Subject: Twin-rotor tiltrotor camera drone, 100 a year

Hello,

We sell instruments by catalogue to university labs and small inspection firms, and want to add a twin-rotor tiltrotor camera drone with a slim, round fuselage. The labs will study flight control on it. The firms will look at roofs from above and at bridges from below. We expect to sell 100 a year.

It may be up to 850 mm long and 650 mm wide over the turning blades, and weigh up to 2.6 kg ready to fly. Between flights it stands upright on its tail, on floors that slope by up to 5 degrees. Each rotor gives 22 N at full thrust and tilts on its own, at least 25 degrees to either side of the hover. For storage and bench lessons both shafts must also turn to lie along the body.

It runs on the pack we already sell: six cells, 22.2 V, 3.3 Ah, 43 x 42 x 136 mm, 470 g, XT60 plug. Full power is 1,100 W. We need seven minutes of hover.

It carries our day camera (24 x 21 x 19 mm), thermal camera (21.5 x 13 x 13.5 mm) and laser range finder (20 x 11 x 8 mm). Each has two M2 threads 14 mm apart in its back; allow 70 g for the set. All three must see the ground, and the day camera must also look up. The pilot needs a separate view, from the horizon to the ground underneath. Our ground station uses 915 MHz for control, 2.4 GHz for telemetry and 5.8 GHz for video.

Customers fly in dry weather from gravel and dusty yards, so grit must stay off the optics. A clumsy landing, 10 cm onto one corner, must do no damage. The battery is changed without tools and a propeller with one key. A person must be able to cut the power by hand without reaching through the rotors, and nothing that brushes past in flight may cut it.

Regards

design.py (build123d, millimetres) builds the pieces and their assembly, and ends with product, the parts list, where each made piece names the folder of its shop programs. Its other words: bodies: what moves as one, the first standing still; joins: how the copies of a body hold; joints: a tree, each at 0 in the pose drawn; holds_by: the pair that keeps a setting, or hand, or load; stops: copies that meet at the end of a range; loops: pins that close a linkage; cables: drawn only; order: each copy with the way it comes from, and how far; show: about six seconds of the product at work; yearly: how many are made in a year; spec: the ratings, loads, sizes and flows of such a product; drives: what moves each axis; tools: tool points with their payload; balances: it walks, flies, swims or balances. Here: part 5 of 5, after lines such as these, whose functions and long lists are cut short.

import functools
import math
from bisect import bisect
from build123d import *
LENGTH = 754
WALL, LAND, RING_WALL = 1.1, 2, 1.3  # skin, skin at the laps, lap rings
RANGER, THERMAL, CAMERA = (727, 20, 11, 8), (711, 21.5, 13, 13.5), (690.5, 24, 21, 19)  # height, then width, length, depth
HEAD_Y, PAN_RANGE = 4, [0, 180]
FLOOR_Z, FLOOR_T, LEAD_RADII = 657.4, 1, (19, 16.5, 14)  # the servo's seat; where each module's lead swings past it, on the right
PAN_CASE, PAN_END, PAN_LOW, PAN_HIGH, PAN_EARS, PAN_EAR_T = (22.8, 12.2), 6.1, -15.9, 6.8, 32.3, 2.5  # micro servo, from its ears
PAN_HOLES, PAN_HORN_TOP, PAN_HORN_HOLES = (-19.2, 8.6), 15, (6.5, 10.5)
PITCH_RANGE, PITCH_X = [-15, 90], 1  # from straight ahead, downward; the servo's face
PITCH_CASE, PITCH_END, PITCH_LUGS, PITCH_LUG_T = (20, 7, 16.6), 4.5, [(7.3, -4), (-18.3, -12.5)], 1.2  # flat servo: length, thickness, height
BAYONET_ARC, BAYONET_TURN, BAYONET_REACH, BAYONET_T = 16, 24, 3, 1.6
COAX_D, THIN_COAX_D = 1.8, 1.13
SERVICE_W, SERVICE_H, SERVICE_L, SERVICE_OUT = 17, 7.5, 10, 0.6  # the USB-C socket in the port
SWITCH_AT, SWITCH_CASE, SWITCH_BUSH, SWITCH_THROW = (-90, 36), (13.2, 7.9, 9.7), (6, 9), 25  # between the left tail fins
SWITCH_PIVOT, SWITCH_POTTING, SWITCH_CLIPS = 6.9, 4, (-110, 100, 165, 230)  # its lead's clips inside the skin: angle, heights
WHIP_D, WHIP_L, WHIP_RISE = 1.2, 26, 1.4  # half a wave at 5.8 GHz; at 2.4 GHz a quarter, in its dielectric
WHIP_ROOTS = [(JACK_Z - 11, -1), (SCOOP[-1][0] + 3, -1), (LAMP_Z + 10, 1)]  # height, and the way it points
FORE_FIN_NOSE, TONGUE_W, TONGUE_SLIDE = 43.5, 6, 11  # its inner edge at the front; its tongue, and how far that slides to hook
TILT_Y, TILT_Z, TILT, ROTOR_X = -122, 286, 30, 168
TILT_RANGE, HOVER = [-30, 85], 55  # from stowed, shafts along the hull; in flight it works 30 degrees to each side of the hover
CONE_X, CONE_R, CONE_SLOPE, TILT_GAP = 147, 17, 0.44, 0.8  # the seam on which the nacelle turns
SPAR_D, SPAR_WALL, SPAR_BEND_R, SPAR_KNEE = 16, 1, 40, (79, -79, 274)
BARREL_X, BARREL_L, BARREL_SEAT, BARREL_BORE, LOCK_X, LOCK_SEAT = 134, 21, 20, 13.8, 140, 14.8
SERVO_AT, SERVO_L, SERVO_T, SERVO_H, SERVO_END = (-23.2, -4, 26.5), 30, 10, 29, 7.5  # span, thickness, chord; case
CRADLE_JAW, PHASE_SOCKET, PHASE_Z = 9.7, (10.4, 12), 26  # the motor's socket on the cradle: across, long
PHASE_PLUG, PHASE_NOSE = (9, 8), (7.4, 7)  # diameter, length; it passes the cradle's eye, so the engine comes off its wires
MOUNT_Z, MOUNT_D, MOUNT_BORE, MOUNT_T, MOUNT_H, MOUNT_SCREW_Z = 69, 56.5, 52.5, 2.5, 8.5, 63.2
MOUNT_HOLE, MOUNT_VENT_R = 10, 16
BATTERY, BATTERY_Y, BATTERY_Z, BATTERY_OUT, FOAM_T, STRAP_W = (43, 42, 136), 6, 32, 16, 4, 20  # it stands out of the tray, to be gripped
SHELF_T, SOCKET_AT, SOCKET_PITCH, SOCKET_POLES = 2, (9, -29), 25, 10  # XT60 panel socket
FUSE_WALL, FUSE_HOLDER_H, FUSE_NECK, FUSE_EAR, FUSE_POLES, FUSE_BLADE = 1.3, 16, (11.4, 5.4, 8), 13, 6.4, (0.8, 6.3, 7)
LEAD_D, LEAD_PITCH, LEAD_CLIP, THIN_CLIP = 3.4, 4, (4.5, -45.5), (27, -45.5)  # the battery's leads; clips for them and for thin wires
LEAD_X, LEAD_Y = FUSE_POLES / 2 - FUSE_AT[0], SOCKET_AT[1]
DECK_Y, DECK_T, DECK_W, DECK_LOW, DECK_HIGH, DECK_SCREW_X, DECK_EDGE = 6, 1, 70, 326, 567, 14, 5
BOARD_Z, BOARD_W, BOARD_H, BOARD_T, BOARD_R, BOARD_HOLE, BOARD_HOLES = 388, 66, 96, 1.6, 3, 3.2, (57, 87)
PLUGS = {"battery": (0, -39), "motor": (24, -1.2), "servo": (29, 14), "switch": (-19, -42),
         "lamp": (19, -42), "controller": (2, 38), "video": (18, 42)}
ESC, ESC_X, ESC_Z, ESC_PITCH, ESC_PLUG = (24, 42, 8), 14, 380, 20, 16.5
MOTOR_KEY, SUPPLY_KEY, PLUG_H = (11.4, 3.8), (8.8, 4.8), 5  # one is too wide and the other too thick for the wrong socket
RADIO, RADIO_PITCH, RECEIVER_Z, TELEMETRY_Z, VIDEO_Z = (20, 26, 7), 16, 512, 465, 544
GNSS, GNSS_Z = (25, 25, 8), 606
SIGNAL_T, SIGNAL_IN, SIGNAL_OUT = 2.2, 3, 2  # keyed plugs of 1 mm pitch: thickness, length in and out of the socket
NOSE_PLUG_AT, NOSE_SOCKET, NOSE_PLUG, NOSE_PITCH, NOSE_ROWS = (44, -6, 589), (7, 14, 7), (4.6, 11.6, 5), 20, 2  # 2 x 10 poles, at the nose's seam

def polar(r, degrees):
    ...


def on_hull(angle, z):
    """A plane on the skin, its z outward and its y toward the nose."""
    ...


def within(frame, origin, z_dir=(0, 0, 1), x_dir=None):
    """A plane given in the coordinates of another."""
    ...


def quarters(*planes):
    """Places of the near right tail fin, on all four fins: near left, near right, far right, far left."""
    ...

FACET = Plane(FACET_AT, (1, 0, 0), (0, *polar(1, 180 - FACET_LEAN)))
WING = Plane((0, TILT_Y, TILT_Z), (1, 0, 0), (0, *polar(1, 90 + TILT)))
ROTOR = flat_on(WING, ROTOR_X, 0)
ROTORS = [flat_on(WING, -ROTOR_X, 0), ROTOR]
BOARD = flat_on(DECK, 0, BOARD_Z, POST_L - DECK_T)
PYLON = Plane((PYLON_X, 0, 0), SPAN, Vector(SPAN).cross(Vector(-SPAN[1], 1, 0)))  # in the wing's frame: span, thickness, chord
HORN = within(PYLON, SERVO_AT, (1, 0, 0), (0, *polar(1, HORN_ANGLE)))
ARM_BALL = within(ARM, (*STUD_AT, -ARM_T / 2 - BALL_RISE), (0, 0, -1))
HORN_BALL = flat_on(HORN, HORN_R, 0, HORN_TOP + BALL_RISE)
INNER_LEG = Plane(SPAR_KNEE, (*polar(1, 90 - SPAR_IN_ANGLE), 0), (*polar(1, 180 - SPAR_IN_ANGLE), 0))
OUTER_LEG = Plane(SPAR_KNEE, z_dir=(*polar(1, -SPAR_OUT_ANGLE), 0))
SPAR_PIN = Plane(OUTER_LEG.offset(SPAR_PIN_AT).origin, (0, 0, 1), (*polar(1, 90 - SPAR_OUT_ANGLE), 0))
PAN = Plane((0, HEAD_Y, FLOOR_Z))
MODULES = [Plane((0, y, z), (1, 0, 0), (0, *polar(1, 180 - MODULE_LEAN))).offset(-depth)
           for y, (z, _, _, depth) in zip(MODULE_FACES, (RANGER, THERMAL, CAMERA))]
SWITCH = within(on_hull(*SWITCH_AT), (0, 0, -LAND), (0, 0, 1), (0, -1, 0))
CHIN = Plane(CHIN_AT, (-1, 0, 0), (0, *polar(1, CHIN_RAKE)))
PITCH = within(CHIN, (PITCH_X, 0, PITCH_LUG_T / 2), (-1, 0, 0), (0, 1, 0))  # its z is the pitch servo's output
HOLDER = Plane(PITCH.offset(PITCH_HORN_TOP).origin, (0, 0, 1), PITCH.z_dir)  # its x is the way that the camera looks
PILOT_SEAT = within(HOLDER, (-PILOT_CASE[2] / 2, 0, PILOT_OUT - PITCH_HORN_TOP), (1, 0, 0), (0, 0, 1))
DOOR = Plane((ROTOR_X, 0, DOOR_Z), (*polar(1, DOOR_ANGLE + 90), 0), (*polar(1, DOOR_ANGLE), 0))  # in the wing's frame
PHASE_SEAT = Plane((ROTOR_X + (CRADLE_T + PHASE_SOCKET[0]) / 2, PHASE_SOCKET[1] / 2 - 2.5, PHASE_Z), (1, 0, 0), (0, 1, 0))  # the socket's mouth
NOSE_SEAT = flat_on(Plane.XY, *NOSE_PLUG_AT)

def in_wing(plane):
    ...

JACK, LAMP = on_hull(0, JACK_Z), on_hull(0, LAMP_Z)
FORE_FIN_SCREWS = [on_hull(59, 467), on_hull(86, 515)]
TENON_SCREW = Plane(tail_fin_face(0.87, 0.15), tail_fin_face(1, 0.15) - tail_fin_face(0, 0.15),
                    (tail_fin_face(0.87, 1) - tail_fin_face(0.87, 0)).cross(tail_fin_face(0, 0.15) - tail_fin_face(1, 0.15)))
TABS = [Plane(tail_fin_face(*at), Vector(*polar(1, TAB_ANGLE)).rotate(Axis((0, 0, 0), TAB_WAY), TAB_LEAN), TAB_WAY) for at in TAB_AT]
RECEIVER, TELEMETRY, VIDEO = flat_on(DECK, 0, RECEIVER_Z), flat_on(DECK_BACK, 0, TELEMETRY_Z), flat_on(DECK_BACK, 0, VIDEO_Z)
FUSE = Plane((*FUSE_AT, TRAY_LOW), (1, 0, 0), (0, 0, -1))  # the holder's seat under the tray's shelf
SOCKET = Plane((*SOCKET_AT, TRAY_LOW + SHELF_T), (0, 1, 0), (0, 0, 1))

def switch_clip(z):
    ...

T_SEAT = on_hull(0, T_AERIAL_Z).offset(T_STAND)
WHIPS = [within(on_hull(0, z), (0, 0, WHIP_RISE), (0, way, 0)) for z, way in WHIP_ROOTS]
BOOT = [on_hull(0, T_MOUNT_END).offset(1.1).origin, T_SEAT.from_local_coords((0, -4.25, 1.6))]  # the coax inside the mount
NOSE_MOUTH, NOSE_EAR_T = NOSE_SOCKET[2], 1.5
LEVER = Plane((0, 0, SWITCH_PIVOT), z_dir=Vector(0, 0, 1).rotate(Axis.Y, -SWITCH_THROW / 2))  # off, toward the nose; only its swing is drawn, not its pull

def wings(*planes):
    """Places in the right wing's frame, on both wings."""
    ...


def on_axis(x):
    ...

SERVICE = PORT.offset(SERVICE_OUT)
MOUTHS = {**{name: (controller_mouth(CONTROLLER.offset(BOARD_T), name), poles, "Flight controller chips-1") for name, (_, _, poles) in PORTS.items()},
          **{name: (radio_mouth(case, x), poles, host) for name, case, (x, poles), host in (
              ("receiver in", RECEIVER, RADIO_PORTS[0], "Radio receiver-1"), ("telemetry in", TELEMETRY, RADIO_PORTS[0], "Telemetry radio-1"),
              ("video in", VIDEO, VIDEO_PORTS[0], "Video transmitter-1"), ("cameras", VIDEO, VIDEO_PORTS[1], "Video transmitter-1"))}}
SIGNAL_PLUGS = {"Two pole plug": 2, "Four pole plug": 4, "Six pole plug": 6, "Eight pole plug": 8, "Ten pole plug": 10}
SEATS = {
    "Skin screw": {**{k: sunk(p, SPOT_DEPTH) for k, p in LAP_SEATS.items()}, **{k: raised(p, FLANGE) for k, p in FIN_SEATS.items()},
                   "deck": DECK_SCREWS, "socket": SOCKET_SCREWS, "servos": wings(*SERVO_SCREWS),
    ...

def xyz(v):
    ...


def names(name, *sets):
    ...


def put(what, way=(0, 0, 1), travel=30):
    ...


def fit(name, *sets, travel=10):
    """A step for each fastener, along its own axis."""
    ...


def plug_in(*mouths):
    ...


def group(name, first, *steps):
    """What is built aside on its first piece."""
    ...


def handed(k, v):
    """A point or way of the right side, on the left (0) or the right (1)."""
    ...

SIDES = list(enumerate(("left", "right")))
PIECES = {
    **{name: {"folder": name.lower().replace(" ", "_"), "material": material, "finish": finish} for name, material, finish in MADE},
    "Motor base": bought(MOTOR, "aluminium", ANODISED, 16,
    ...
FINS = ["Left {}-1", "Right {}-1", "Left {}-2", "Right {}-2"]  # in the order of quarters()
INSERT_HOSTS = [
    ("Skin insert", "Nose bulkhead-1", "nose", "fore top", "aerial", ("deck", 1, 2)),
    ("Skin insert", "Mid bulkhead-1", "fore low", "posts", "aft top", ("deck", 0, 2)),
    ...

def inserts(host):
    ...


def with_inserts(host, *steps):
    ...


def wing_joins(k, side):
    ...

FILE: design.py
# Knurled inserts are melted in, standoffs clinched and plugs held by their contacts' friction; all are listed as press
JOINS = [*([copy, host, "press"] for name, host, *sets in INSERT_HOSTS for copy in names(name, *sets)),
         *([copy, "Deck-1", "press"] for copy in names("Standoff", "posts")),
         *([f"Longeron-{n}", host, "glue"] for n in range(1, 5)
           for host in ("Nose bulkhead-1", "Mid bulkhead-1", "Main bulkhead-1", "Battery tray-1")),
         *([f"Foot pad-{k + 1}", fin.format("foot"), "glue"] for k, fin in enumerate(FINS)),
         *([fin.format("tail fin"), "Aft shell-1", "glue"] for fin in FINS),
         *(join for k, side in SIDES for join in wing_joins(k, side)),
         *([copy, MOUTHS[key][2], "press"] for plug in SIGNAL_PLUGS for key in SEATS[plug] for copy in names(plug, key)),
         *([f"{name}-1", "Nose shell-1", "glue"] for name in ("Window pane", "Belly pane")), ["Window rim-1", "Window pane-1", "glue"],
         ["Infrared window-1", "Belly pane-1", "glue"], ["Nose plug-1", "Nose socket-1", "snap"], ["Fuse-1", "Fuse holder-1", "press"],
         ["Battery pad-1", "Battery tray-1", "glue"], ["Dipole feed-1", "Aerial mount-1", "glue"],
         ["Lamp fairing-1", "Aft shell-1", "glue"], ["Tail lamp-1", "Lamp fairing-1", "glue"], ["Service socket-1", "Port bezel-1", "glue"],
         ["Video whip-1", "Jack fairing-1", "glue"], ["Whip aerial-1", "Air scoop-1", "glue"], ["Whip aerial-2", "Lamp fairing-1", "glue"],
         *([f"Battery strip-{n}", "Battery tray-1", "glue"] for n in range(1, 5)), ["Tail grille-1", "Hatch ring-1", "snap"],
         ["Battery strap-1", "Battery tray-1", "tie"], ["Battery plug-1", "Battery socket-1", "press"],
         ["Service cap-1", "Service socket-1", "press"]]


def wing_bodies(k, side):
    n, hand = k + 1, side.title()
    return {f"{side} nacelle": [f"{hand} nacelle-1", f"{hand} nacelle cover-1",
                                f"Bearing inner-{2 * k + 1}", f"Bearing inner-{2 * k + 2}", f"Link ball-{2 * k + 1}",
                                *(f"{name}-{n}"
                                  for name in ("Tilt shaft", "Shaft liner", "Grommet", "Tilt arm", "Arm screw", "Motor cradle", "Phase socket",
                                               "Phase plug", "Motor mount", "Motor base", "Motor stator", "Nacelle tip", "Stop pin")),
                                *(copy for name, key in (("Flush screw", "mounts"), ("Small insert", "mounts"), ("Short screw", "motors"),
                                                         ("Long screw", "motors"), ("Pinch screw", "cradles"), ("Tapping screw", "doors"))
                                  for copy in names(name, (key, k, 2)))],
            f"{side} rotor": [f"Motor bell-{n}", f"{hand} propeller-1", f"Hub plate-{n}", *names("Hub screw", ("hubs", k, 2))],
            f"{side} horn": [f"Servo horn-{n}", f"Link ball-{2 * k + 2}"], f"{side} link": [f"Link rod-{n}"]}


def wing_joints(k, side):
    horn, ball = wings(HORN)[k], wings(ARM_BALL)[k]
    return [{"name": f"{side} tilt", "type": "hinge", "on": "hull", "moves": f"{side} nacelle",
             "at": xyz(wings(on_axis(LOCK_X))[k].origin), "axis": [1, 0, 0], "range": TILT_RANGE},
            {"name": f"{side} rotor", "type": "hinge", "on": f"{side} nacelle", "moves": f"{side} rotor",
             "at": xyz(ROTORS[k].offset(MOUNT_Z + 10).origin), "axis": xyz(WING.z_dir)},
            {"name": f"{side} horn", "type": "hinge", "on": "hull", "moves": f"{side} horn",
             "at": xyz(horn.origin), "axis": xyz(horn.z_dir * (1 if k else -1))},
            {"name": f"{side} link", "type": "ball", "on": f"{side} nacelle",
             "moves": f"{side} link", "at": xyz(ball.origin), "axis": xyz(ball.z_dir)}]


def wing_steps(k, side):
    """The pylon with its drive and nacelle, built aside and plugged into the hull.

    The wing's three motor wires are drawn through the shaft with their contacts staggered, and clipped into the phase plug in the open.
    The engine goes on over that plug, which passes the cradle's eye and is plugged in through the nacelle's open side.
    """
    n, hand = k + 1, side.title()
    out, skin = handed(k, (1, 0, 0)), wings(PYLON)[k]
    hatch_way = (handed(k, in_wing(PYLON).y_dir) - skin.x_dir * 0.5).normalized()
    return [group(f"{side} cartridge", f"Bearing barrel-{n}", put([f"Bearing {ring}-{2 * k + 1}" for ring in ("inner", "outer")], -out, 8),
                  put([f"Bearing {ring}-{2 * k + 2}" for ring in ("inner", "outer")], out, 8),
                  put(f"Tilt shaft-{n}", out, 32), put(f"Shaft liner-{n}", out, 50)),
            group(f"{side} linkage", [f"Link rod-{n}", f"Link ball-{2 * k + 1}", f"Link ball-{2 * k + 2}"]),
            group(f"{side} drive", f"@{side} linkage",
                  {"put": [f"Servo-{n}", f"Servo horn-{n}"], "from": xyz(-skin.x_dir), "travel": 8}, put(f"Tilt arm-{n}", out, 8)),
            *nacelle_steps(k, side),
            group(f"{side} wing", f"{hand} pylon-1", *inserts(f"{hand} pylon-1"),
                  put(f"Spar-{n}", handed(k, -OUTER_LEG.z_dir), 45), put(f"Spar pin-{n}", handed(k, SPAR_PIN.z_dir), 28),
                  {"put": [f"@{side} drive"], "path": [xyz(skin.x_dir * -1.8), xyz(hatch_way * 45)]}, *fit("Skin screw", ("servos", k, 2)),
                  put(f"@{side} cartridge", out, 35), *fit("Lock screw", ("barrels", k, 2)), *fit("Arm screw", ("arms", k, 2), travel=28),
                  put(f"@{side} engine", out, 45), *fit("Pinch screw", ("cradles", k, 2), travel=38),
                  put(f"Phase plug-{n}", WING.y_dir, 35),
                  put(f"{hand} nacelle cover-1", wings(DOOR)[k].z_dir, 15), *fit("Tapping screw", ("doors", k, 2)),
                  put(f"{hand} pylon cover-1", hatch_way, 20), *fit("Tapping screw", ("covers", k, 2)),
                  {"put": [f"{hand} root fairing-1"], "path": [xyz(handed(k, (-4, 10, -15))), xyz(handed(k, INNER_LEG.z_dir * 110))]}),
            put(f"@{side} wing", handed(k, -INNER_LEG.z_dir), 110),
            *(step for name in ("Spar bolt", "Pinch screw") for step in fit(name, ("spars", k, 2), travel=90)),
            put([f"Motor plug-{n}", f"Supply plug-{n}"], (0, 1, 0), 8)]


def nacelle_steps(k, side):
    n, hand, down = k + 1, side.title(), -WING.z_dir
    return [with_inserts(f"{hand} nacelle-1", put(f"Nacelle tip-{n}", down, 8), put(f"Stop pin-{n}", handed(k, (-1, 0, 0)), 12)),
            group(f"{side} mount", f"Motor mount-{n}", put(f"Grommet-{n}", WING.z_dir, 6)),
            group(f"{side} engine", [f"Motor {part}-{n}" for part in ("base", "stator", "bell")],
                  put(f"@{side} mount", down, 15), *fit("Short screw", ("motors", k, 2)),
                  put(f"Motor cradle-{n}", down, 15), *fit("Long screw", ("motors", k, 2), travel=14),
                  put(f"Phase socket-{n}", handed(k, (1, 0, 0)), 8),
                  put(f"@{side} nacelle", down, 85), *fit("Flush screw", ("mounts", k, 2)))]


def fore_fin_steps(k, side):
    slide, lift = (handed(k, way) for way in (FORE_FIN_SCREWS[0].y_dir * TONGUE_SLIDE, FORE_FIN_SCREWS[0].z_dir * 30))
    return [with_inserts(f"{side.title()} fore fin-1"), {"put": [f"@{side} fore fin"], "path": [xyz(slide), xyz(lift)]},
            *fit("Skin screw", ("tongues", k, 2), ("fore fins", k, 2))]


def side_steps(k, side):
    n, hand = k + 1, side.title()
    return [with_inserts(f"{hand} fore pod-1", put(f"Fore pod cap-{n}", travel=12),
                         *fit("Flush screw", ("caps", k, 2)), put(f"Side tube-{n}", (0, 0, -1), 22),
                         put(f"{hand} aft pod-1", (0, 0, -1), 22), put(f"Aft pod cap-{n}", (0, 0, -1), 10),
                         put(f"Landing skid-{n + 2}", (0, 1, 0), 5)),
            put(f"@{side} fore pod", handed(k, on_hull(131, 300).z_dir)), *fit("Skin screw", ("fore pods", k, 2), ("aft pods", k, 2))]


def fin_steps(k, fin):
    turn = lambda plane: quarters(plane)[k]
    return [group(f"tail fin {k + 1}", fin.format("tail fin"), put(fin.format("foot"), turn(TENON_SCREW).x_dir, 25),
                  put(f"Foot pad-{k + 1}", (0, 0, -1), 5),
                  *fit("Tapping screw", ("webs", k, 4), ("tenons", k, 4))),
            put(f"@tail fin {k + 1}", turn(TABS[0]).z_dir), *fit("Skin screw", ("tail fins", k, 4))]


def rotor_steps(k, side):
    return [put(f"{side.title()} propeller-1", WING.z_dir, 20), put(f"Hub plate-{k + 1}", WING.z_dir, 20),
            *fit("Hub screw", ("hubs", k, 2), travel=18)]


AHEAD, BEHIND, BELOW = (0, -1, 0), (0, 1, 0), (0, 0, -1)
LENSES = [["Range finder-1", "Range finder lens-1"], ["Thermal camera-1", "Thermal lens-1"], ["Day camera-1", "Day lens-1"]]
LEVER_WAY = within(SWITCH, LEVER.origin, LEVER.z_dir).z_dir
ORDER = [
    {"put": ["Main bulkhead-1"]}, *inserts("Main bulkhead-1"),
    put("Centre block-1"), *fit("Short screw", "block", travel=22),
    put([f"Longeron-{n}" for n in range(1, 5)], travel=290),
    # The battery's harness is made up on the bench with the fuse's holder in it, and laid into open clips
    with_inserts("Battery tray-1", put("Battery pad-1", BELOW, 135), put([f"Battery strip-{n}" for n in range(1, 5)], BELOW, 120),
                 put("Battery socket-1", travel=8), *fit("Skin screw", "socket"),
                 put(["Fuse holder-1", "Fuse terminal-1", "Fuse terminal-2"], BELOW, 12), *fit("Skin screw", "fuse")),
    put("@battery tray", BELOW, 145),
    with_inserts("Mid bulkhead-1"), put("@mid bulkhead", travel=290),
    group("deck", "Deck-1", put(names("Standoff", "posts"), BEHIND, 10),
          put(["Speed controller-1", "Speed controller-2", "Telemetry radio-1", "Video transmitter-1"], BEHIND),
          put("Radio receiver-1", AHEAD), *fit("Small screw", "units"), put("Power board-1", AHEAD), *fit("Short screw", "board"),
          group("controller", ["Flight controller-1", "Flight controller chips-1"], put([f"Damper-{n}" for n in range(1, 5)], AHEAD, 8)),
          put("@controller", AHEAD), *fit("Long screw", "stack", travel=14)),
    put("@deck", travel=260), *fit("Skin screw", ("deck", 0, 2)),
    with_inserts("Nose bulkhead-1", put("Satellite receiver-1", AHEAD), *fit("Small screw", "gnss"),
                 put("Nose socket-1", travel=10), *fit("Tapping screw", "nose socket")),
    put("@nose bulkhead"), *fit("Skin screw", ("deck", 1, 2)), *plug_in(*(name for name in MOUTHS if name != "usb")),
    with_inserts("Aft shell-1", put("Tail lamp-1", LAMP.z_dir, 8),
                 {"put": ["Arming switch-1", "Arming knob-1"], "path": [xyz(SWITCH.z_dir * -9.5), xyz(LEVER_WAY * -14)]},
                 {"put": ["Switch nut-1"], "path": [xyz(SWITCH.z_dir * 7.5), xyz(LEVER_WAY * 14)]},
                 group("lamp fairing", "Lamp fairing-1", put("Whip aerial-2", WHIPS[2].z_dir, 8)), put("@lamp fairing", LAMP.z_dir, 10),
                 group("scoop", "Air scoop-1", put("Whip aerial-1", WHIPS[1].z_dir, 8)),
                 put("@scoop", AHEAD, 10), *fit("Small screw", "scoop")),
    put("@aft shell", BELOW, 275), *fit("Skin screw", "main", "aft top", "ties"),
    group("port", "Port bezel-1", put(["Service socket-1", "Service cap-1"], AHEAD, 14)), put("@port", AHEAD, 20), *fit("Bezel screw", "port"),
    *plug_in("usb"),
    *wing_steps(*SIDES[0]), *wing_steps(*SIDES[1]), *fit("Skin screw", "fairing feet"),
    # The forward shell carries three aerial leads, with the dipole hanging on its own; they are plugged in before the partition goes on
    with_inserts("Forward shell-1", group("jack fairing", "Jack fairing-1", put("Video whip-1", WHIPS[0].z_dir, 8)),
                 put("@jack fairing", JACK.z_dir, 8),
                 put("Aerial jack-1", JACK.z_dir, 10), put("Jack nut-1", -JACK.z_dir, 5)),
    put("@forward shell", travel=320), *fit("Skin screw", "fore low", "posts", "fairing heads"),
    *(step for k, side in SIDES for step in fore_fin_steps(k, side)), *fit("Skin screw", "fore top"),
    group("camera head", "Camera head-1", *(put(unit, MODULES[0].z_dir, 20) for unit in LENSES), *fit("Small screw", "modules")),
    with_inserts("Camera bracket-1", put(["Pan servo-1", "Pan horn-1"], travel=20), *fit("Bezel screw", "pan"),
                 put("@camera head", travel=10), *fit("Small screw", "head")),
    group("pilot", ["Pitch servo-1", "Pitch horn-1"], put("Pilot holder-1", HOLDER.z_dir, 5), *fit("Small screw", "holder", travel=18),
          put(["Pilot camera-1", "Pilot lens-1"], PILOT_SEAT.z_dir, 12), *fit("Small screw", "pilot")),
    group("nose", "Nose shell-1", put("@camera bracket", BELOW, 165), *fit("Flush screw", "window"),
          put("Window pane-1", FACET.z_dir, 5), put("Window rim-1", FACET.z_dir, 5),
          put("Belly pane-1", CHIN.z_dir, 5), put("Infrared window-1", CHIN.z_dir, 5),
          put("@pilot", CHIN.z_dir, 15), *fit("Tapping screw", "pitch"),
          put("Blister gasket-1", CHIN.z_dir, 15), put("Chin blister-1", CHIN.z_dir, 15), *fit("Tapping screw", "blister")),
    # The partition's halves slide in under the satellite receiver's aerial; the silicone in their joints is not listed as a join
    {"put": ["Front partition-1"], "path": [[0, 0, 0.3], [0, -60, 0]]}, {"put": ["Rear partition-1"], "path": [[0, 0, 0.3], [0, 60, 0]]},
    *fit("Tapping screw", "partition"),
    # All the nose's leads end in one plug at the seam; their slack lets the nose be held clear while it is plugged or unplugged
    put("Nose plug-1", travel=10), put("@nose", travel=50), *fit("Skin screw", "nose"),
    group("aerial", "Aerial mount-1", put(["Dipole-1", "Dipole feed-1"], T_SEAT.z_dir, 10)),
    put("@aerial", T_SEAT.z_dir, 10), *fit("Aerial screw", "aerial"),
    *(step for k, side in SIDES for step in side_steps(k, side)),
    *(step for k, fin in enumerate(FINS) for step in fin_steps(k, fin)),
    put(["Landing skid-1", "Landing skid-2"], BEHIND, 5),
    with_inserts("Hatch ring-1"), group("tail", "Tail cap-1", put("@hatch ring"), *fit("Skin screw", "grille")),
    put("@tail", BELOW), *fit("Skin screw", "tail"),
    # The strap already lies open in the tray's slots when the aft shell goes on; only its closing is listed
    put("Battery-1", BELOW, 190), {"put": ["Battery strap-1"], "in_place": "wound"}, put("Battery plug-1", BELOW, 10),
    put("Fuse-1", BELOW, 45),
    {**put("Tail grille-1", BELOW, 12), "turn": {"at": [0, 0, 0], "axis": [0, 0, 1], "angle": -BAYONET_TURN}},
    *(step for k, side in SIDES for step in rotor_steps(k, side)),
]


# ---- Wiring, all in thin-wall insulation, but for the dipole's coax
BEND = 3.7  # radius of a bend, in diameters
POWER, SERVO_CORES, SIGNAL = ["red", "black"], ["brown", "red", "orange"], ["white", "black"]
DATA, VIDEO_CORES, PHASES = [*POWER, "yellow", "white"], [*POWER, "yellow"], [*POWER, "yellow"]


def wires(d, colours, corners, across=(1, 0, 0), pitch=None, trefoil=False, on="hull"):
    """Cores side by side, from corner to corner. Outboard of a tilt seam they go with the nacelle."""
    pitch, corners = pitch or 1.05 * d, [Vector(c) for c in corners]
    spots = [polar(0.58 * pitch, 120 * k) if trefoil else ((k - (len(colours) - 1) / 2) * pitch, 0) for k in range(len(colours))]
    ways = [(b - a).normalized() for a, b in zip(corners, corners[1:])]
    side = ways[0].cross(Vector(across)).cross(ways[0]).normalized()
    stops = [(corners[0], ways[0], side)]
    for corner, a, b in zip(corners[1:], ways, ways[1:]):
        run = (BEND * d + abs(spots[0][0])) * math.tan(math.radians(a.get_angle(b) / 2))
        stops.append((corner - a * run, a, side))
        side = side.rotate(Axis((0, 0, 0), a.cross(b)), a.get_angle(b))
        stops.append((corner + b * run, b, side))
    stops.append((corners[-1], ways[-1], side))
    body = lambda p: on if abs(p.X) < CONE_X else f"{SIDES[p.X > 0][1]} nacelle"
    return [{"d": d, "finish": f"{colour} rubber", "through": [[body(p), xyz(p + s * u + way.cross(s) * v), xyz(way)] for p, way, s in stops]}
            for colour, (u, v) in zip(colours, spots)]


def plug(name, stand, shift=0):
    """A socket of the power board, and the first corner in front of it."""
    x, y = PLUGS[name]
    return [BOARD.from_local_coords((x + shift, y, BOARD_T + h)) for h in (0, stand)]


def port(name, lead, shift=0):
    """The back of a signal plug, and the first corner behind it."""
    return [MOUTHS[name][0].from_local_coords((shift, 0, SIGNAL_OUT + h)) for h in (0, lead)]


def aerial(unit, x, lead):
    return [unit.from_local_coords((x, RADIO[1] / 2 + 3 + y, RADIO[2] / 2)) for y in (0, lead)]


def whip_root(k):
    z, way = WHIP_ROOTS[k]
    return [on_hull(0, z).from_local_coords((0, -way * y, h)) for y, h in ((0, WHIP_RISE), (4.3, WHIP_RISE), (4.3, -9))]


def wing_wires(k):
    turn = lambda points: [handed(k, p) for p in points]
    leg = lambda along, across, z: INNER_LEG.from_local_coords((across, SPAR_KNEE[2] - z, along))
    pylon, esc = in_wing(PYLON).from_local_coords, Vector(ESC_X, DECK_Y + DECK_T + ESC[2] + PLUG_H, ESC_Z)
    supply_z, vent = BOARD_Z + PLUGS["motor"][1], polar(MOUNT_VENT_R, 45)[0]
    nacelle, pole, mouth = ROTOR.from_local_coords, PHASE_SEAT.origin.X - ROTOR_X, PHASE_SEAT.origin.Y
    slack = [(14, 0, 0), (pole, 19, 9), (pole, 22, PHASE_Z), (pole, mouth + PHASE_PLUG[1], PHASE_Z)]  # the plug reaches out of the nacelle
    back, signal = mouth - PHASE_SOCKET[1], port("right rotor", 5)
    return [*wires(2.6, POWER, turn([*plug("motor", 20), (52, -22.6, supply_z), (52, 12, 392),
                                     esc + (0, 26, ESC_PLUG), esc + (0, 0, ESC_PLUG)]), (0, 0, 1), 3.5),
            *wires(2, PHASES, turn([
                esc + (0, 0, -ESC_PLUG), esc + (0, 15, -ESC_PLUG), (46, 20, 350), (54, -10, 330),
                leg(60, 2.5, 290), leg(-4, 0, 290), pylon((-52, 3.5, 0.5)), pylon((-38, 3.5, -1)),
                *map(nacelle, ((-46, 0, 0), *slack))]), (0, 0, 1), trefoil=True),
            *wires(2.2, PHASES, turn(map(nacelle, ((pole, back, PHASE_Z), (pole, back - 13, PHASE_Z),
                                                   (vent, -vent, 58), (vent, -vent, MOUNT_Z + 5)))), trefoil=True),
            *wires(1.1, SERVO_CORES,
                   turn([*plug("servo", 26), leg(58, -4, 295), leg(24, -3, 295),
                         pylon((-66, SERVO_AT[1], 14)), pylon((SERVO_AT[0] - SERVO_H, SERVO_AT[1], 14))])),
            *wires(0.9, SIGNAL, turn([*signal, (signal[1].X, 11, signal[1].Z), (signal[1].X, 11, 430), (21, 11, 412), (21, 11, ESC_Z + ESC[1] / 2)]),
                   (0, 0, 1))]


def battery_lead(side, stand):
    """From the power board down through a clip of the main bulkhead; the live lead is on the left."""
    pole, corner = (p - Vector(0, 0, side * LEAD_PITCH / 2) for p in plug("battery", stand))
    return [pole, corner, *((side * LEAD_CLIP[0], LEAD_CLIP[1], z) for z in (290, 240))]


def fuse_lead(side):
    return FUSE.from_local_coords((side * FUSE_POLES / 2, 0, -FUSE_NECK[2]))


def pole(side):
    return SOCKET.from_local_coords((0, -side * SOCKET_POLES / 2, 13))


def fold(row, place):
    """From a place of the nose's plug, in its outer (1) or inner (-1) row: 70 mm of slack, which lets the nose be lifted off."""
    x, y, z = NOSE_SEAT.from_local_coords((0, place, NOSE_MOUTH + NOSE_PLUG[2]))
    out = row * NOSE_ROWS / 2
    return [(x + out, y, z), (x + out, y, 634 + out), (x - 12 - out, y, 634 + out),
            (x - 12 - out, y, 600 + out), (x - 24 + out, y, 600 + out), (x - 24 + out, y, 612)]


def nose_row(row):
    """Where a row of the nose's socket leaves it, and the first corner under it."""
    return [NOSE_SEAT.from_local_coords((row * NOSE_ROWS / 2, 0, -depth)) for depth in (0, 28)]


def spliced(d, colours, first, second, acrosses, on="hull"):
    """Two runs of one lead, the second on this body, with a free length between them in which it twists or swings."""
    runs = wires(d, colours, first, acrosses[0]), wires(d, colours, second, acrosses[1], on=on)
    return [{**a, "through": a["through"] + b["through"]} for a, b in zip(*runs)]


def head_lead(k, colours, row, place):
    """A module's lead turns with the head down to under the servo's seat."""
    y, seat = HEAD_Y + LEAD_RADII[k], MODULES[k]
    behind_it = seat.offset(-(10, 14, (y - seat.origin.Y) / -seat.z_dir.Y)[k]).origin
    corners = [(0, y, FLOOR_Z - 12), *([(0, y, 688 - 4 * k)] if k < 2 else []), behind_it, seat.origin]
    return spliced(0.9, colours, fold(row, place), corners, TWIST, "camera head")


TWIST = (0, 1, 0), (1, 0, 0)  # the nose's rows lie along y, the sockets that they go to along x
PACK_LEAD = (-13, BATTERY_Y - 15)
PAN_LEAD = PAN.from_local_coords((PAN_END - PAN_CASE[0], 0, PAN_LOW + 4))
PITCH_LEAD = [CHIN.from_local_coords((PITCH_X + 4, -11, (PITCH_LUG_T - PITCH_CASE[1]) / 2 - depth)) for depth in (9, 0)]
PILOT_LEAD = [PILOT_SEAT.from_local_coords((x, y, z)) for x, y, z in ((2.5, -4.8, -4.6), (2.5, 0, -4.6), (2.5, 0, 0))]
CABLES = [
    *wires(LEAD_D, POWER, [(*PACK_LEAD, BATTERY_Z), (*PACK_LEAD, 17), (*SOCKET_AT, 17), (*SOCKET_AT, SOCKET.origin.Z - 12)],
           (-1, -1, 0), LEAD_PITCH),
    *wires(LEAD_D, ["red"], [pole(1), *((p.X, p.Y, 77) for p in (pole(1), fuse_lead(1))), fuse_lead(1)]),

    *wires(LEAD_D, ["red"], [*battery_lead(-1, 43), (-LEAD_X, LEAD_Y, 190), (-LEAD_X, LEAD_Y, 85),
                             fuse_lead(-1) + (0, 0, 6), fuse_lead(-1)]),
    *wires(LEAD_D, ["black"], [*battery_lead(1, 38), (LEAD_X, LEAD_Y, 190), (LEAD_X, LEAD_Y, 125),
                               pole(-1) + (0, -8, 18), pole(-1) + (0, 0, 4), pole(-1)]),
    *wing_wires(0), *wing_wires(1),
    *wires(0.9, [*POWER, "white"], [*plug("switch", 18), (-50, -20.6, 340), (-60, 0, 296),
                                    *((*switch_clip(z), z + rise) for z, rise in zip(SWITCH_CLIPS[:0:-1], (12, 2, 2))),
                                    (*switch_clip(SWITCH_CLIPS[1]), 84), (-42, 6, 56),
                                    *(SWITCH.offset(-SWITCH_CASE[2] - SWITCH_POTTING - depth).origin for depth in (7, 0))], trefoil=True),
    *wires(0.9, POWER, [*plug("lamp", 18), (*THIN_CLIP, 320), (*THIN_CLIP, 75), *(LAMP.offset(-depth).origin for depth in (16, 5.05))],
           pitch=2.2),
    *(core for colours, x in ((["yellow", "white", "green", "blue"], -2.1), (POWER * 2, 2.1))
      for core in wires(0.9, colours, [*plug("controller", 22, x), port("power", 6, x)[1] + (0, -16.4, 0), *port("power", 6, x)[::-1]])),
    *wires(0.9, DATA, [*(SERVICE.offset(-SERVICE_L - depth).origin for depth in (0, 7)), (8, -50, 400),
                       port("usb", 5)[1] + (0, -16.4, 0), *port("usb", 5)[::-1]]),
    # One plug brings the video transmitter its supply and its serial pair
    *wires(0.9, POWER * 2, [*plug("video", 13), (42, -15.6, 436), (42, 24, 445), (28, 22, 512), *port("video in", 14, -1)[::-1]]),
    *wires(0.9, SIGNAL, [*port("video", 4), port("video", 4)[1] + (0, 30, 0), (14, 22, 503), *port("video in", 18, 2)[::-1]], (0, 0, 1)),
    *wires(0.9, DATA, [*port("receiver", 5), *port("receiver in", 4)[::-1]]),
    *wires(0.9, DATA, [*port("telemetry", 5), port("telemetry", 5)[1] + (0, 28, 0), (-14, 20, 438), *port("telemetry in", 12)[::-1]], (0, 0, 1)),
    *wires(0.9, DATA, [*port("gnss", 8), (22, -14, 530), (8, -9, 570), (8, 2, 583), (8, 2, GNSS_Z - GNSS[1] / 2)], (0, 0, 1)),
    # The nose's socket: its inner row goes to the flight controller, its outer row to the video transmitter
    *spliced(0.9, [*DATA, *SERVO_CORES * 2], nose_row(-1), port("nose", 8)[::-1], TWIST),
    *spliced(0.9, VIDEO_CORES * 3, [*nose_row(1), (45, 27, 535), (45, 27, 520)],
             [port("cameras", 26)[1] + (0, 12, 0), *port("cameras", 26)[::-1]], TWIST),
    *head_lead(0, DATA, -1, -3), *head_lead(1, VIDEO_CORES, 1, -3), *head_lead(2, VIDEO_CORES, 1, 0),
    *wires(0.9, SERVO_CORES, [*fold(-1, 0.5)[:-1], (19, -5.5, 626), PAN_LEAD + (-7, 0, -19.5), PAN_LEAD + (-7, 0, 0), PAN_LEAD], (0, 1, 0)),
    *spliced(0.9, SERVO_CORES, fold(-1, 3.5), [(-PITCH_X - 4, 34, 632), *PITCH_LEAD], TWIST),
    *spliced(0.9, VIDEO_CORES, [*fold(1, 3), (22, 26, 626), (22, 30, 640)], PILOT_LEAD, TWIST, "pilot camera"),
    *wires(COAX_D, ["dark grey"],
           [*BOOT[::-1], *(JACK.from_local_coords((0, 8, h)) for h in (1.1, -20)), (-5, -20, 540), *aerial(RECEIVER, -5, 12)[::-1]]),
    *wires(COAX_D, ["brown"],
           [*(JACK.offset(-depth).origin for depth in (LAND + 3, 25)), (24, -20, 540),
            (24, 32, 540), (5, 32, 567.5), *aerial(VIDEO, -5, 7.5)[::-1]]),
    *wires(THIN_COAX_D, ["grey"], [*whip_root(0), (-8, -50, 490), (-24, -20, 540), (-24, 18, 540), (-16, 18, 567), *aerial(VIDEO, 5, 7)[::-1]]),
    *(core for k, x in ((1, 5), (2, -5)) for core in wires(THIN_COAX_D, ["grey"], [
        *whip_root(k), *((3 - 2 * k - THIN_CLIP[0], THIN_CLIP[1], z) for z in (WHIP_ROOTS[k][0] + 35, 440)),
        (-44, -10, 470), (-42, 25, 491 + 3 * k), *aerial(TELEMETRY, x, 10 + 3 * k)[::-1]])),
]

product = {
    "name": "Twin-rotor tiltrotor camera drone",
    "yearly": 100,
    "pieces": PIECES,
    "bodies": {"hull": ["Aft shell-1"], **wing_bodies(*SIDES[0]), **wing_bodies(*SIDES[1]), "knob": ["Arming knob-1"],
               "camera head": ["Camera head-1", "Pan horn-1", *(copy for unit in LENSES for copy in unit), *names("Small screw", "modules", "head")],
               "pilot camera": ["Pilot holder-1", "Pitch horn-1", "Pilot camera-1", "Pilot lens-1", *names("Small screw", "holder", "pilot")]},
    "joins": JOINS,
    "joints": [*wing_joints(*SIDES[0]), *wing_joints(*SIDES[1]),
               {"name": "camera pan", "type": "hinge", "on": "hull", "moves": "camera head",
                "at": xyz(PAN.offset(PAN_HORN_TOP).origin), "axis": [0, 0, -1], "range": PAN_RANGE},
               {"name": "camera pitch", "type": "hinge", "on": "hull", "moves": "pilot camera",
                "at": xyz(PITCH.origin), "axis": [-1, 0, 0], "range": PITCH_RANGE},
               {"name": "arming", "type": "hinge", "on": "hull", "moves": "knob",
                "at": xyz(SWITCH.offset(SWITCH_PIVOT).origin), "axis": xyz(SWITCH.y_dir), "range": [0, SWITCH_THROW],
                "holds_by": ["Arming knob-1", "Arming switch-1"]}],
    "stops": [{"joint": "arming", "at": end, "between": ["Arming knob-1", "Arming switch-1"]} for end in (0, SWITCH_THROW)],
    "loops": [{"between": [f"{side} link", f"{side} horn"], "type": "ball", "at": xyz(wings(HORN_BALL)[k].origin),
               "axis": xyz(wings(HORN_BALL)[k].z_dir)} for k, side in SIDES],
    "drives": [drive for k, side in SIDES for drive in (
        {"joint": f"{side} tilt", "by": [f"Servo-{k + 1}", f"Servo horn-{k + 1}"], "rated": 0.33, "peak": 1, "speed": 500},
        {"joint": f"{side} rotor", "by": [f"Motor stator-{k + 1}", f"Motor bell-{k + 1}"], "rated": 0.25, "peak": 0.4, "speed": 12500 * 6})]
              + [{"joint": "camera pan", "by": ["Pan servo-1", "Pan horn-1"], "rated": 0.06, "peak": 0.18, "speed": 600},
                 {"joint": "camera pitch", "by": ["Pitch servo-1", "Pitch horn-1"], "rated": 0.03, "peak": 0.1, "speed": 600}],
    "tools": [{"on": "Camera head-1", "at": xyz(MODULES[2].offset(CAMERA[3]).origin), "payload_kg": 0.07}],
    "balances": True,
    # Rails: 22.2 V, 60 A from the battery, by its XT60 plug (the disconnect) and a 60 A cartridge fuse, both behind the hatch, on 12 AWG
    #   leads to the power board, whose shunt measures it.
    #   22.2 V switched, 2 x 24 A: six P-channel transistors, which a latch on the board holds on. The locking toggle at the tail is main
    #   switch and stop: it sets the latch, but only after its off contact has answered, or clears it. A broken or unplugged wire changes
    #   nothing in flight; the board then clears the latch once the servo pulses come at 50 Hz (disarmed) and not at 100 Hz (armed).
    #   7.4 V, 3 A for the tilt servos and 5 V, 3 A for the avionics, each from a step-down converter on the switched rail.
    #   A contact of the 1 mm plugs bears 1 A, so 5 V and its return take two each into the flight controller (1.9 A with both camera servos
    #   stalled) and into the video transmitter (1 A with the cameras).
    # Each rotor motor (24 A): a 40 A speed controller, by three 16 AWG wires through fairing, pylon and hollow shaft to a plug behind the
    #   nacelle's cover; it senses the windings and brakes electrically. Its supply is a 14 AWG pair from an XT30 socket, its signal a pair from
    #   the flight controller, which starts the rotors only when it is armed by radio.
    # Each tilt servo (1.4 A stalled, with its own position sensor): three cores from the power board, which passes the controller's pulse on.
    # Flight controller: 5 V, current and voltage signals and the servo pulses by one plug from the power board. By a socket each it feeds and
    #   works the receiver (dipole), the telemetry radio (two rear whips) and the satellite receiver, and through the nose's plug the range
    #   finder, the pan servo (0.8 A stalled) and the pitch servo (0.5 A stalled); its USB is led out to the port.
    # Video transmitter (front whip, or the jack for a long-range aerial): 5 V from the power board; through the nose's plug it feeds the three
    #   cameras. By a serial pair the controller picks camera and aerial, and writes range and flight data into the video.
    # Tail lamp: from the switched rail, so it warns that the drives are live.
    "cables": CABLES,
    "order": ORDER,
    "show": [{"move": {"arming": SWITCH_THROW}, "seconds": 0.3}, {"light": True, "seconds": 0.2},
             {"move": {"camera pan": PAN_RANGE[1], "camera pitch": 45, "left tilt": HOVER, "right tilt": HOVER}, "seconds": 1},
             *({"move": {"left tilt": HOVER + left, "right tilt": HOVER + right, "left rotor": -turns * 360, "right rotor": turns * 360,
                         "camera pitch": look}, "seconds": seconds, "steady": True}
               for left, right, turns, look, seconds in ((0, 0, 2, 0, 0.7), (25, -25, 4, 0, 0.7), (-30, -30, 7, PITCH_RANGE[0], 1),
                                                         (30, 30, 10, 50, 0.9), (0, 0, 11, PITCH_RANGE[1], 0.5))),
             {"move": {"camera pan": 0, "camera pitch": 0, "left tilt": TILT_RANGE[0], "right tilt": TILT_RANGE[0]}, "seconds": 1},
             {"move": {"left tilt": 0, "right tilt": 0}, "seconds": 0.4}],
    "spec": {"size": [590, None, LENGTH], "grams": 2000,
             "volts": 22.2, "watts": 1100,
             "loads": [{"on": f"Motor mount-{k + 1}", "newtons": 22, "way": xyz(WING.z_dir)} for k, _ in SIDES]},  # full thrust
}
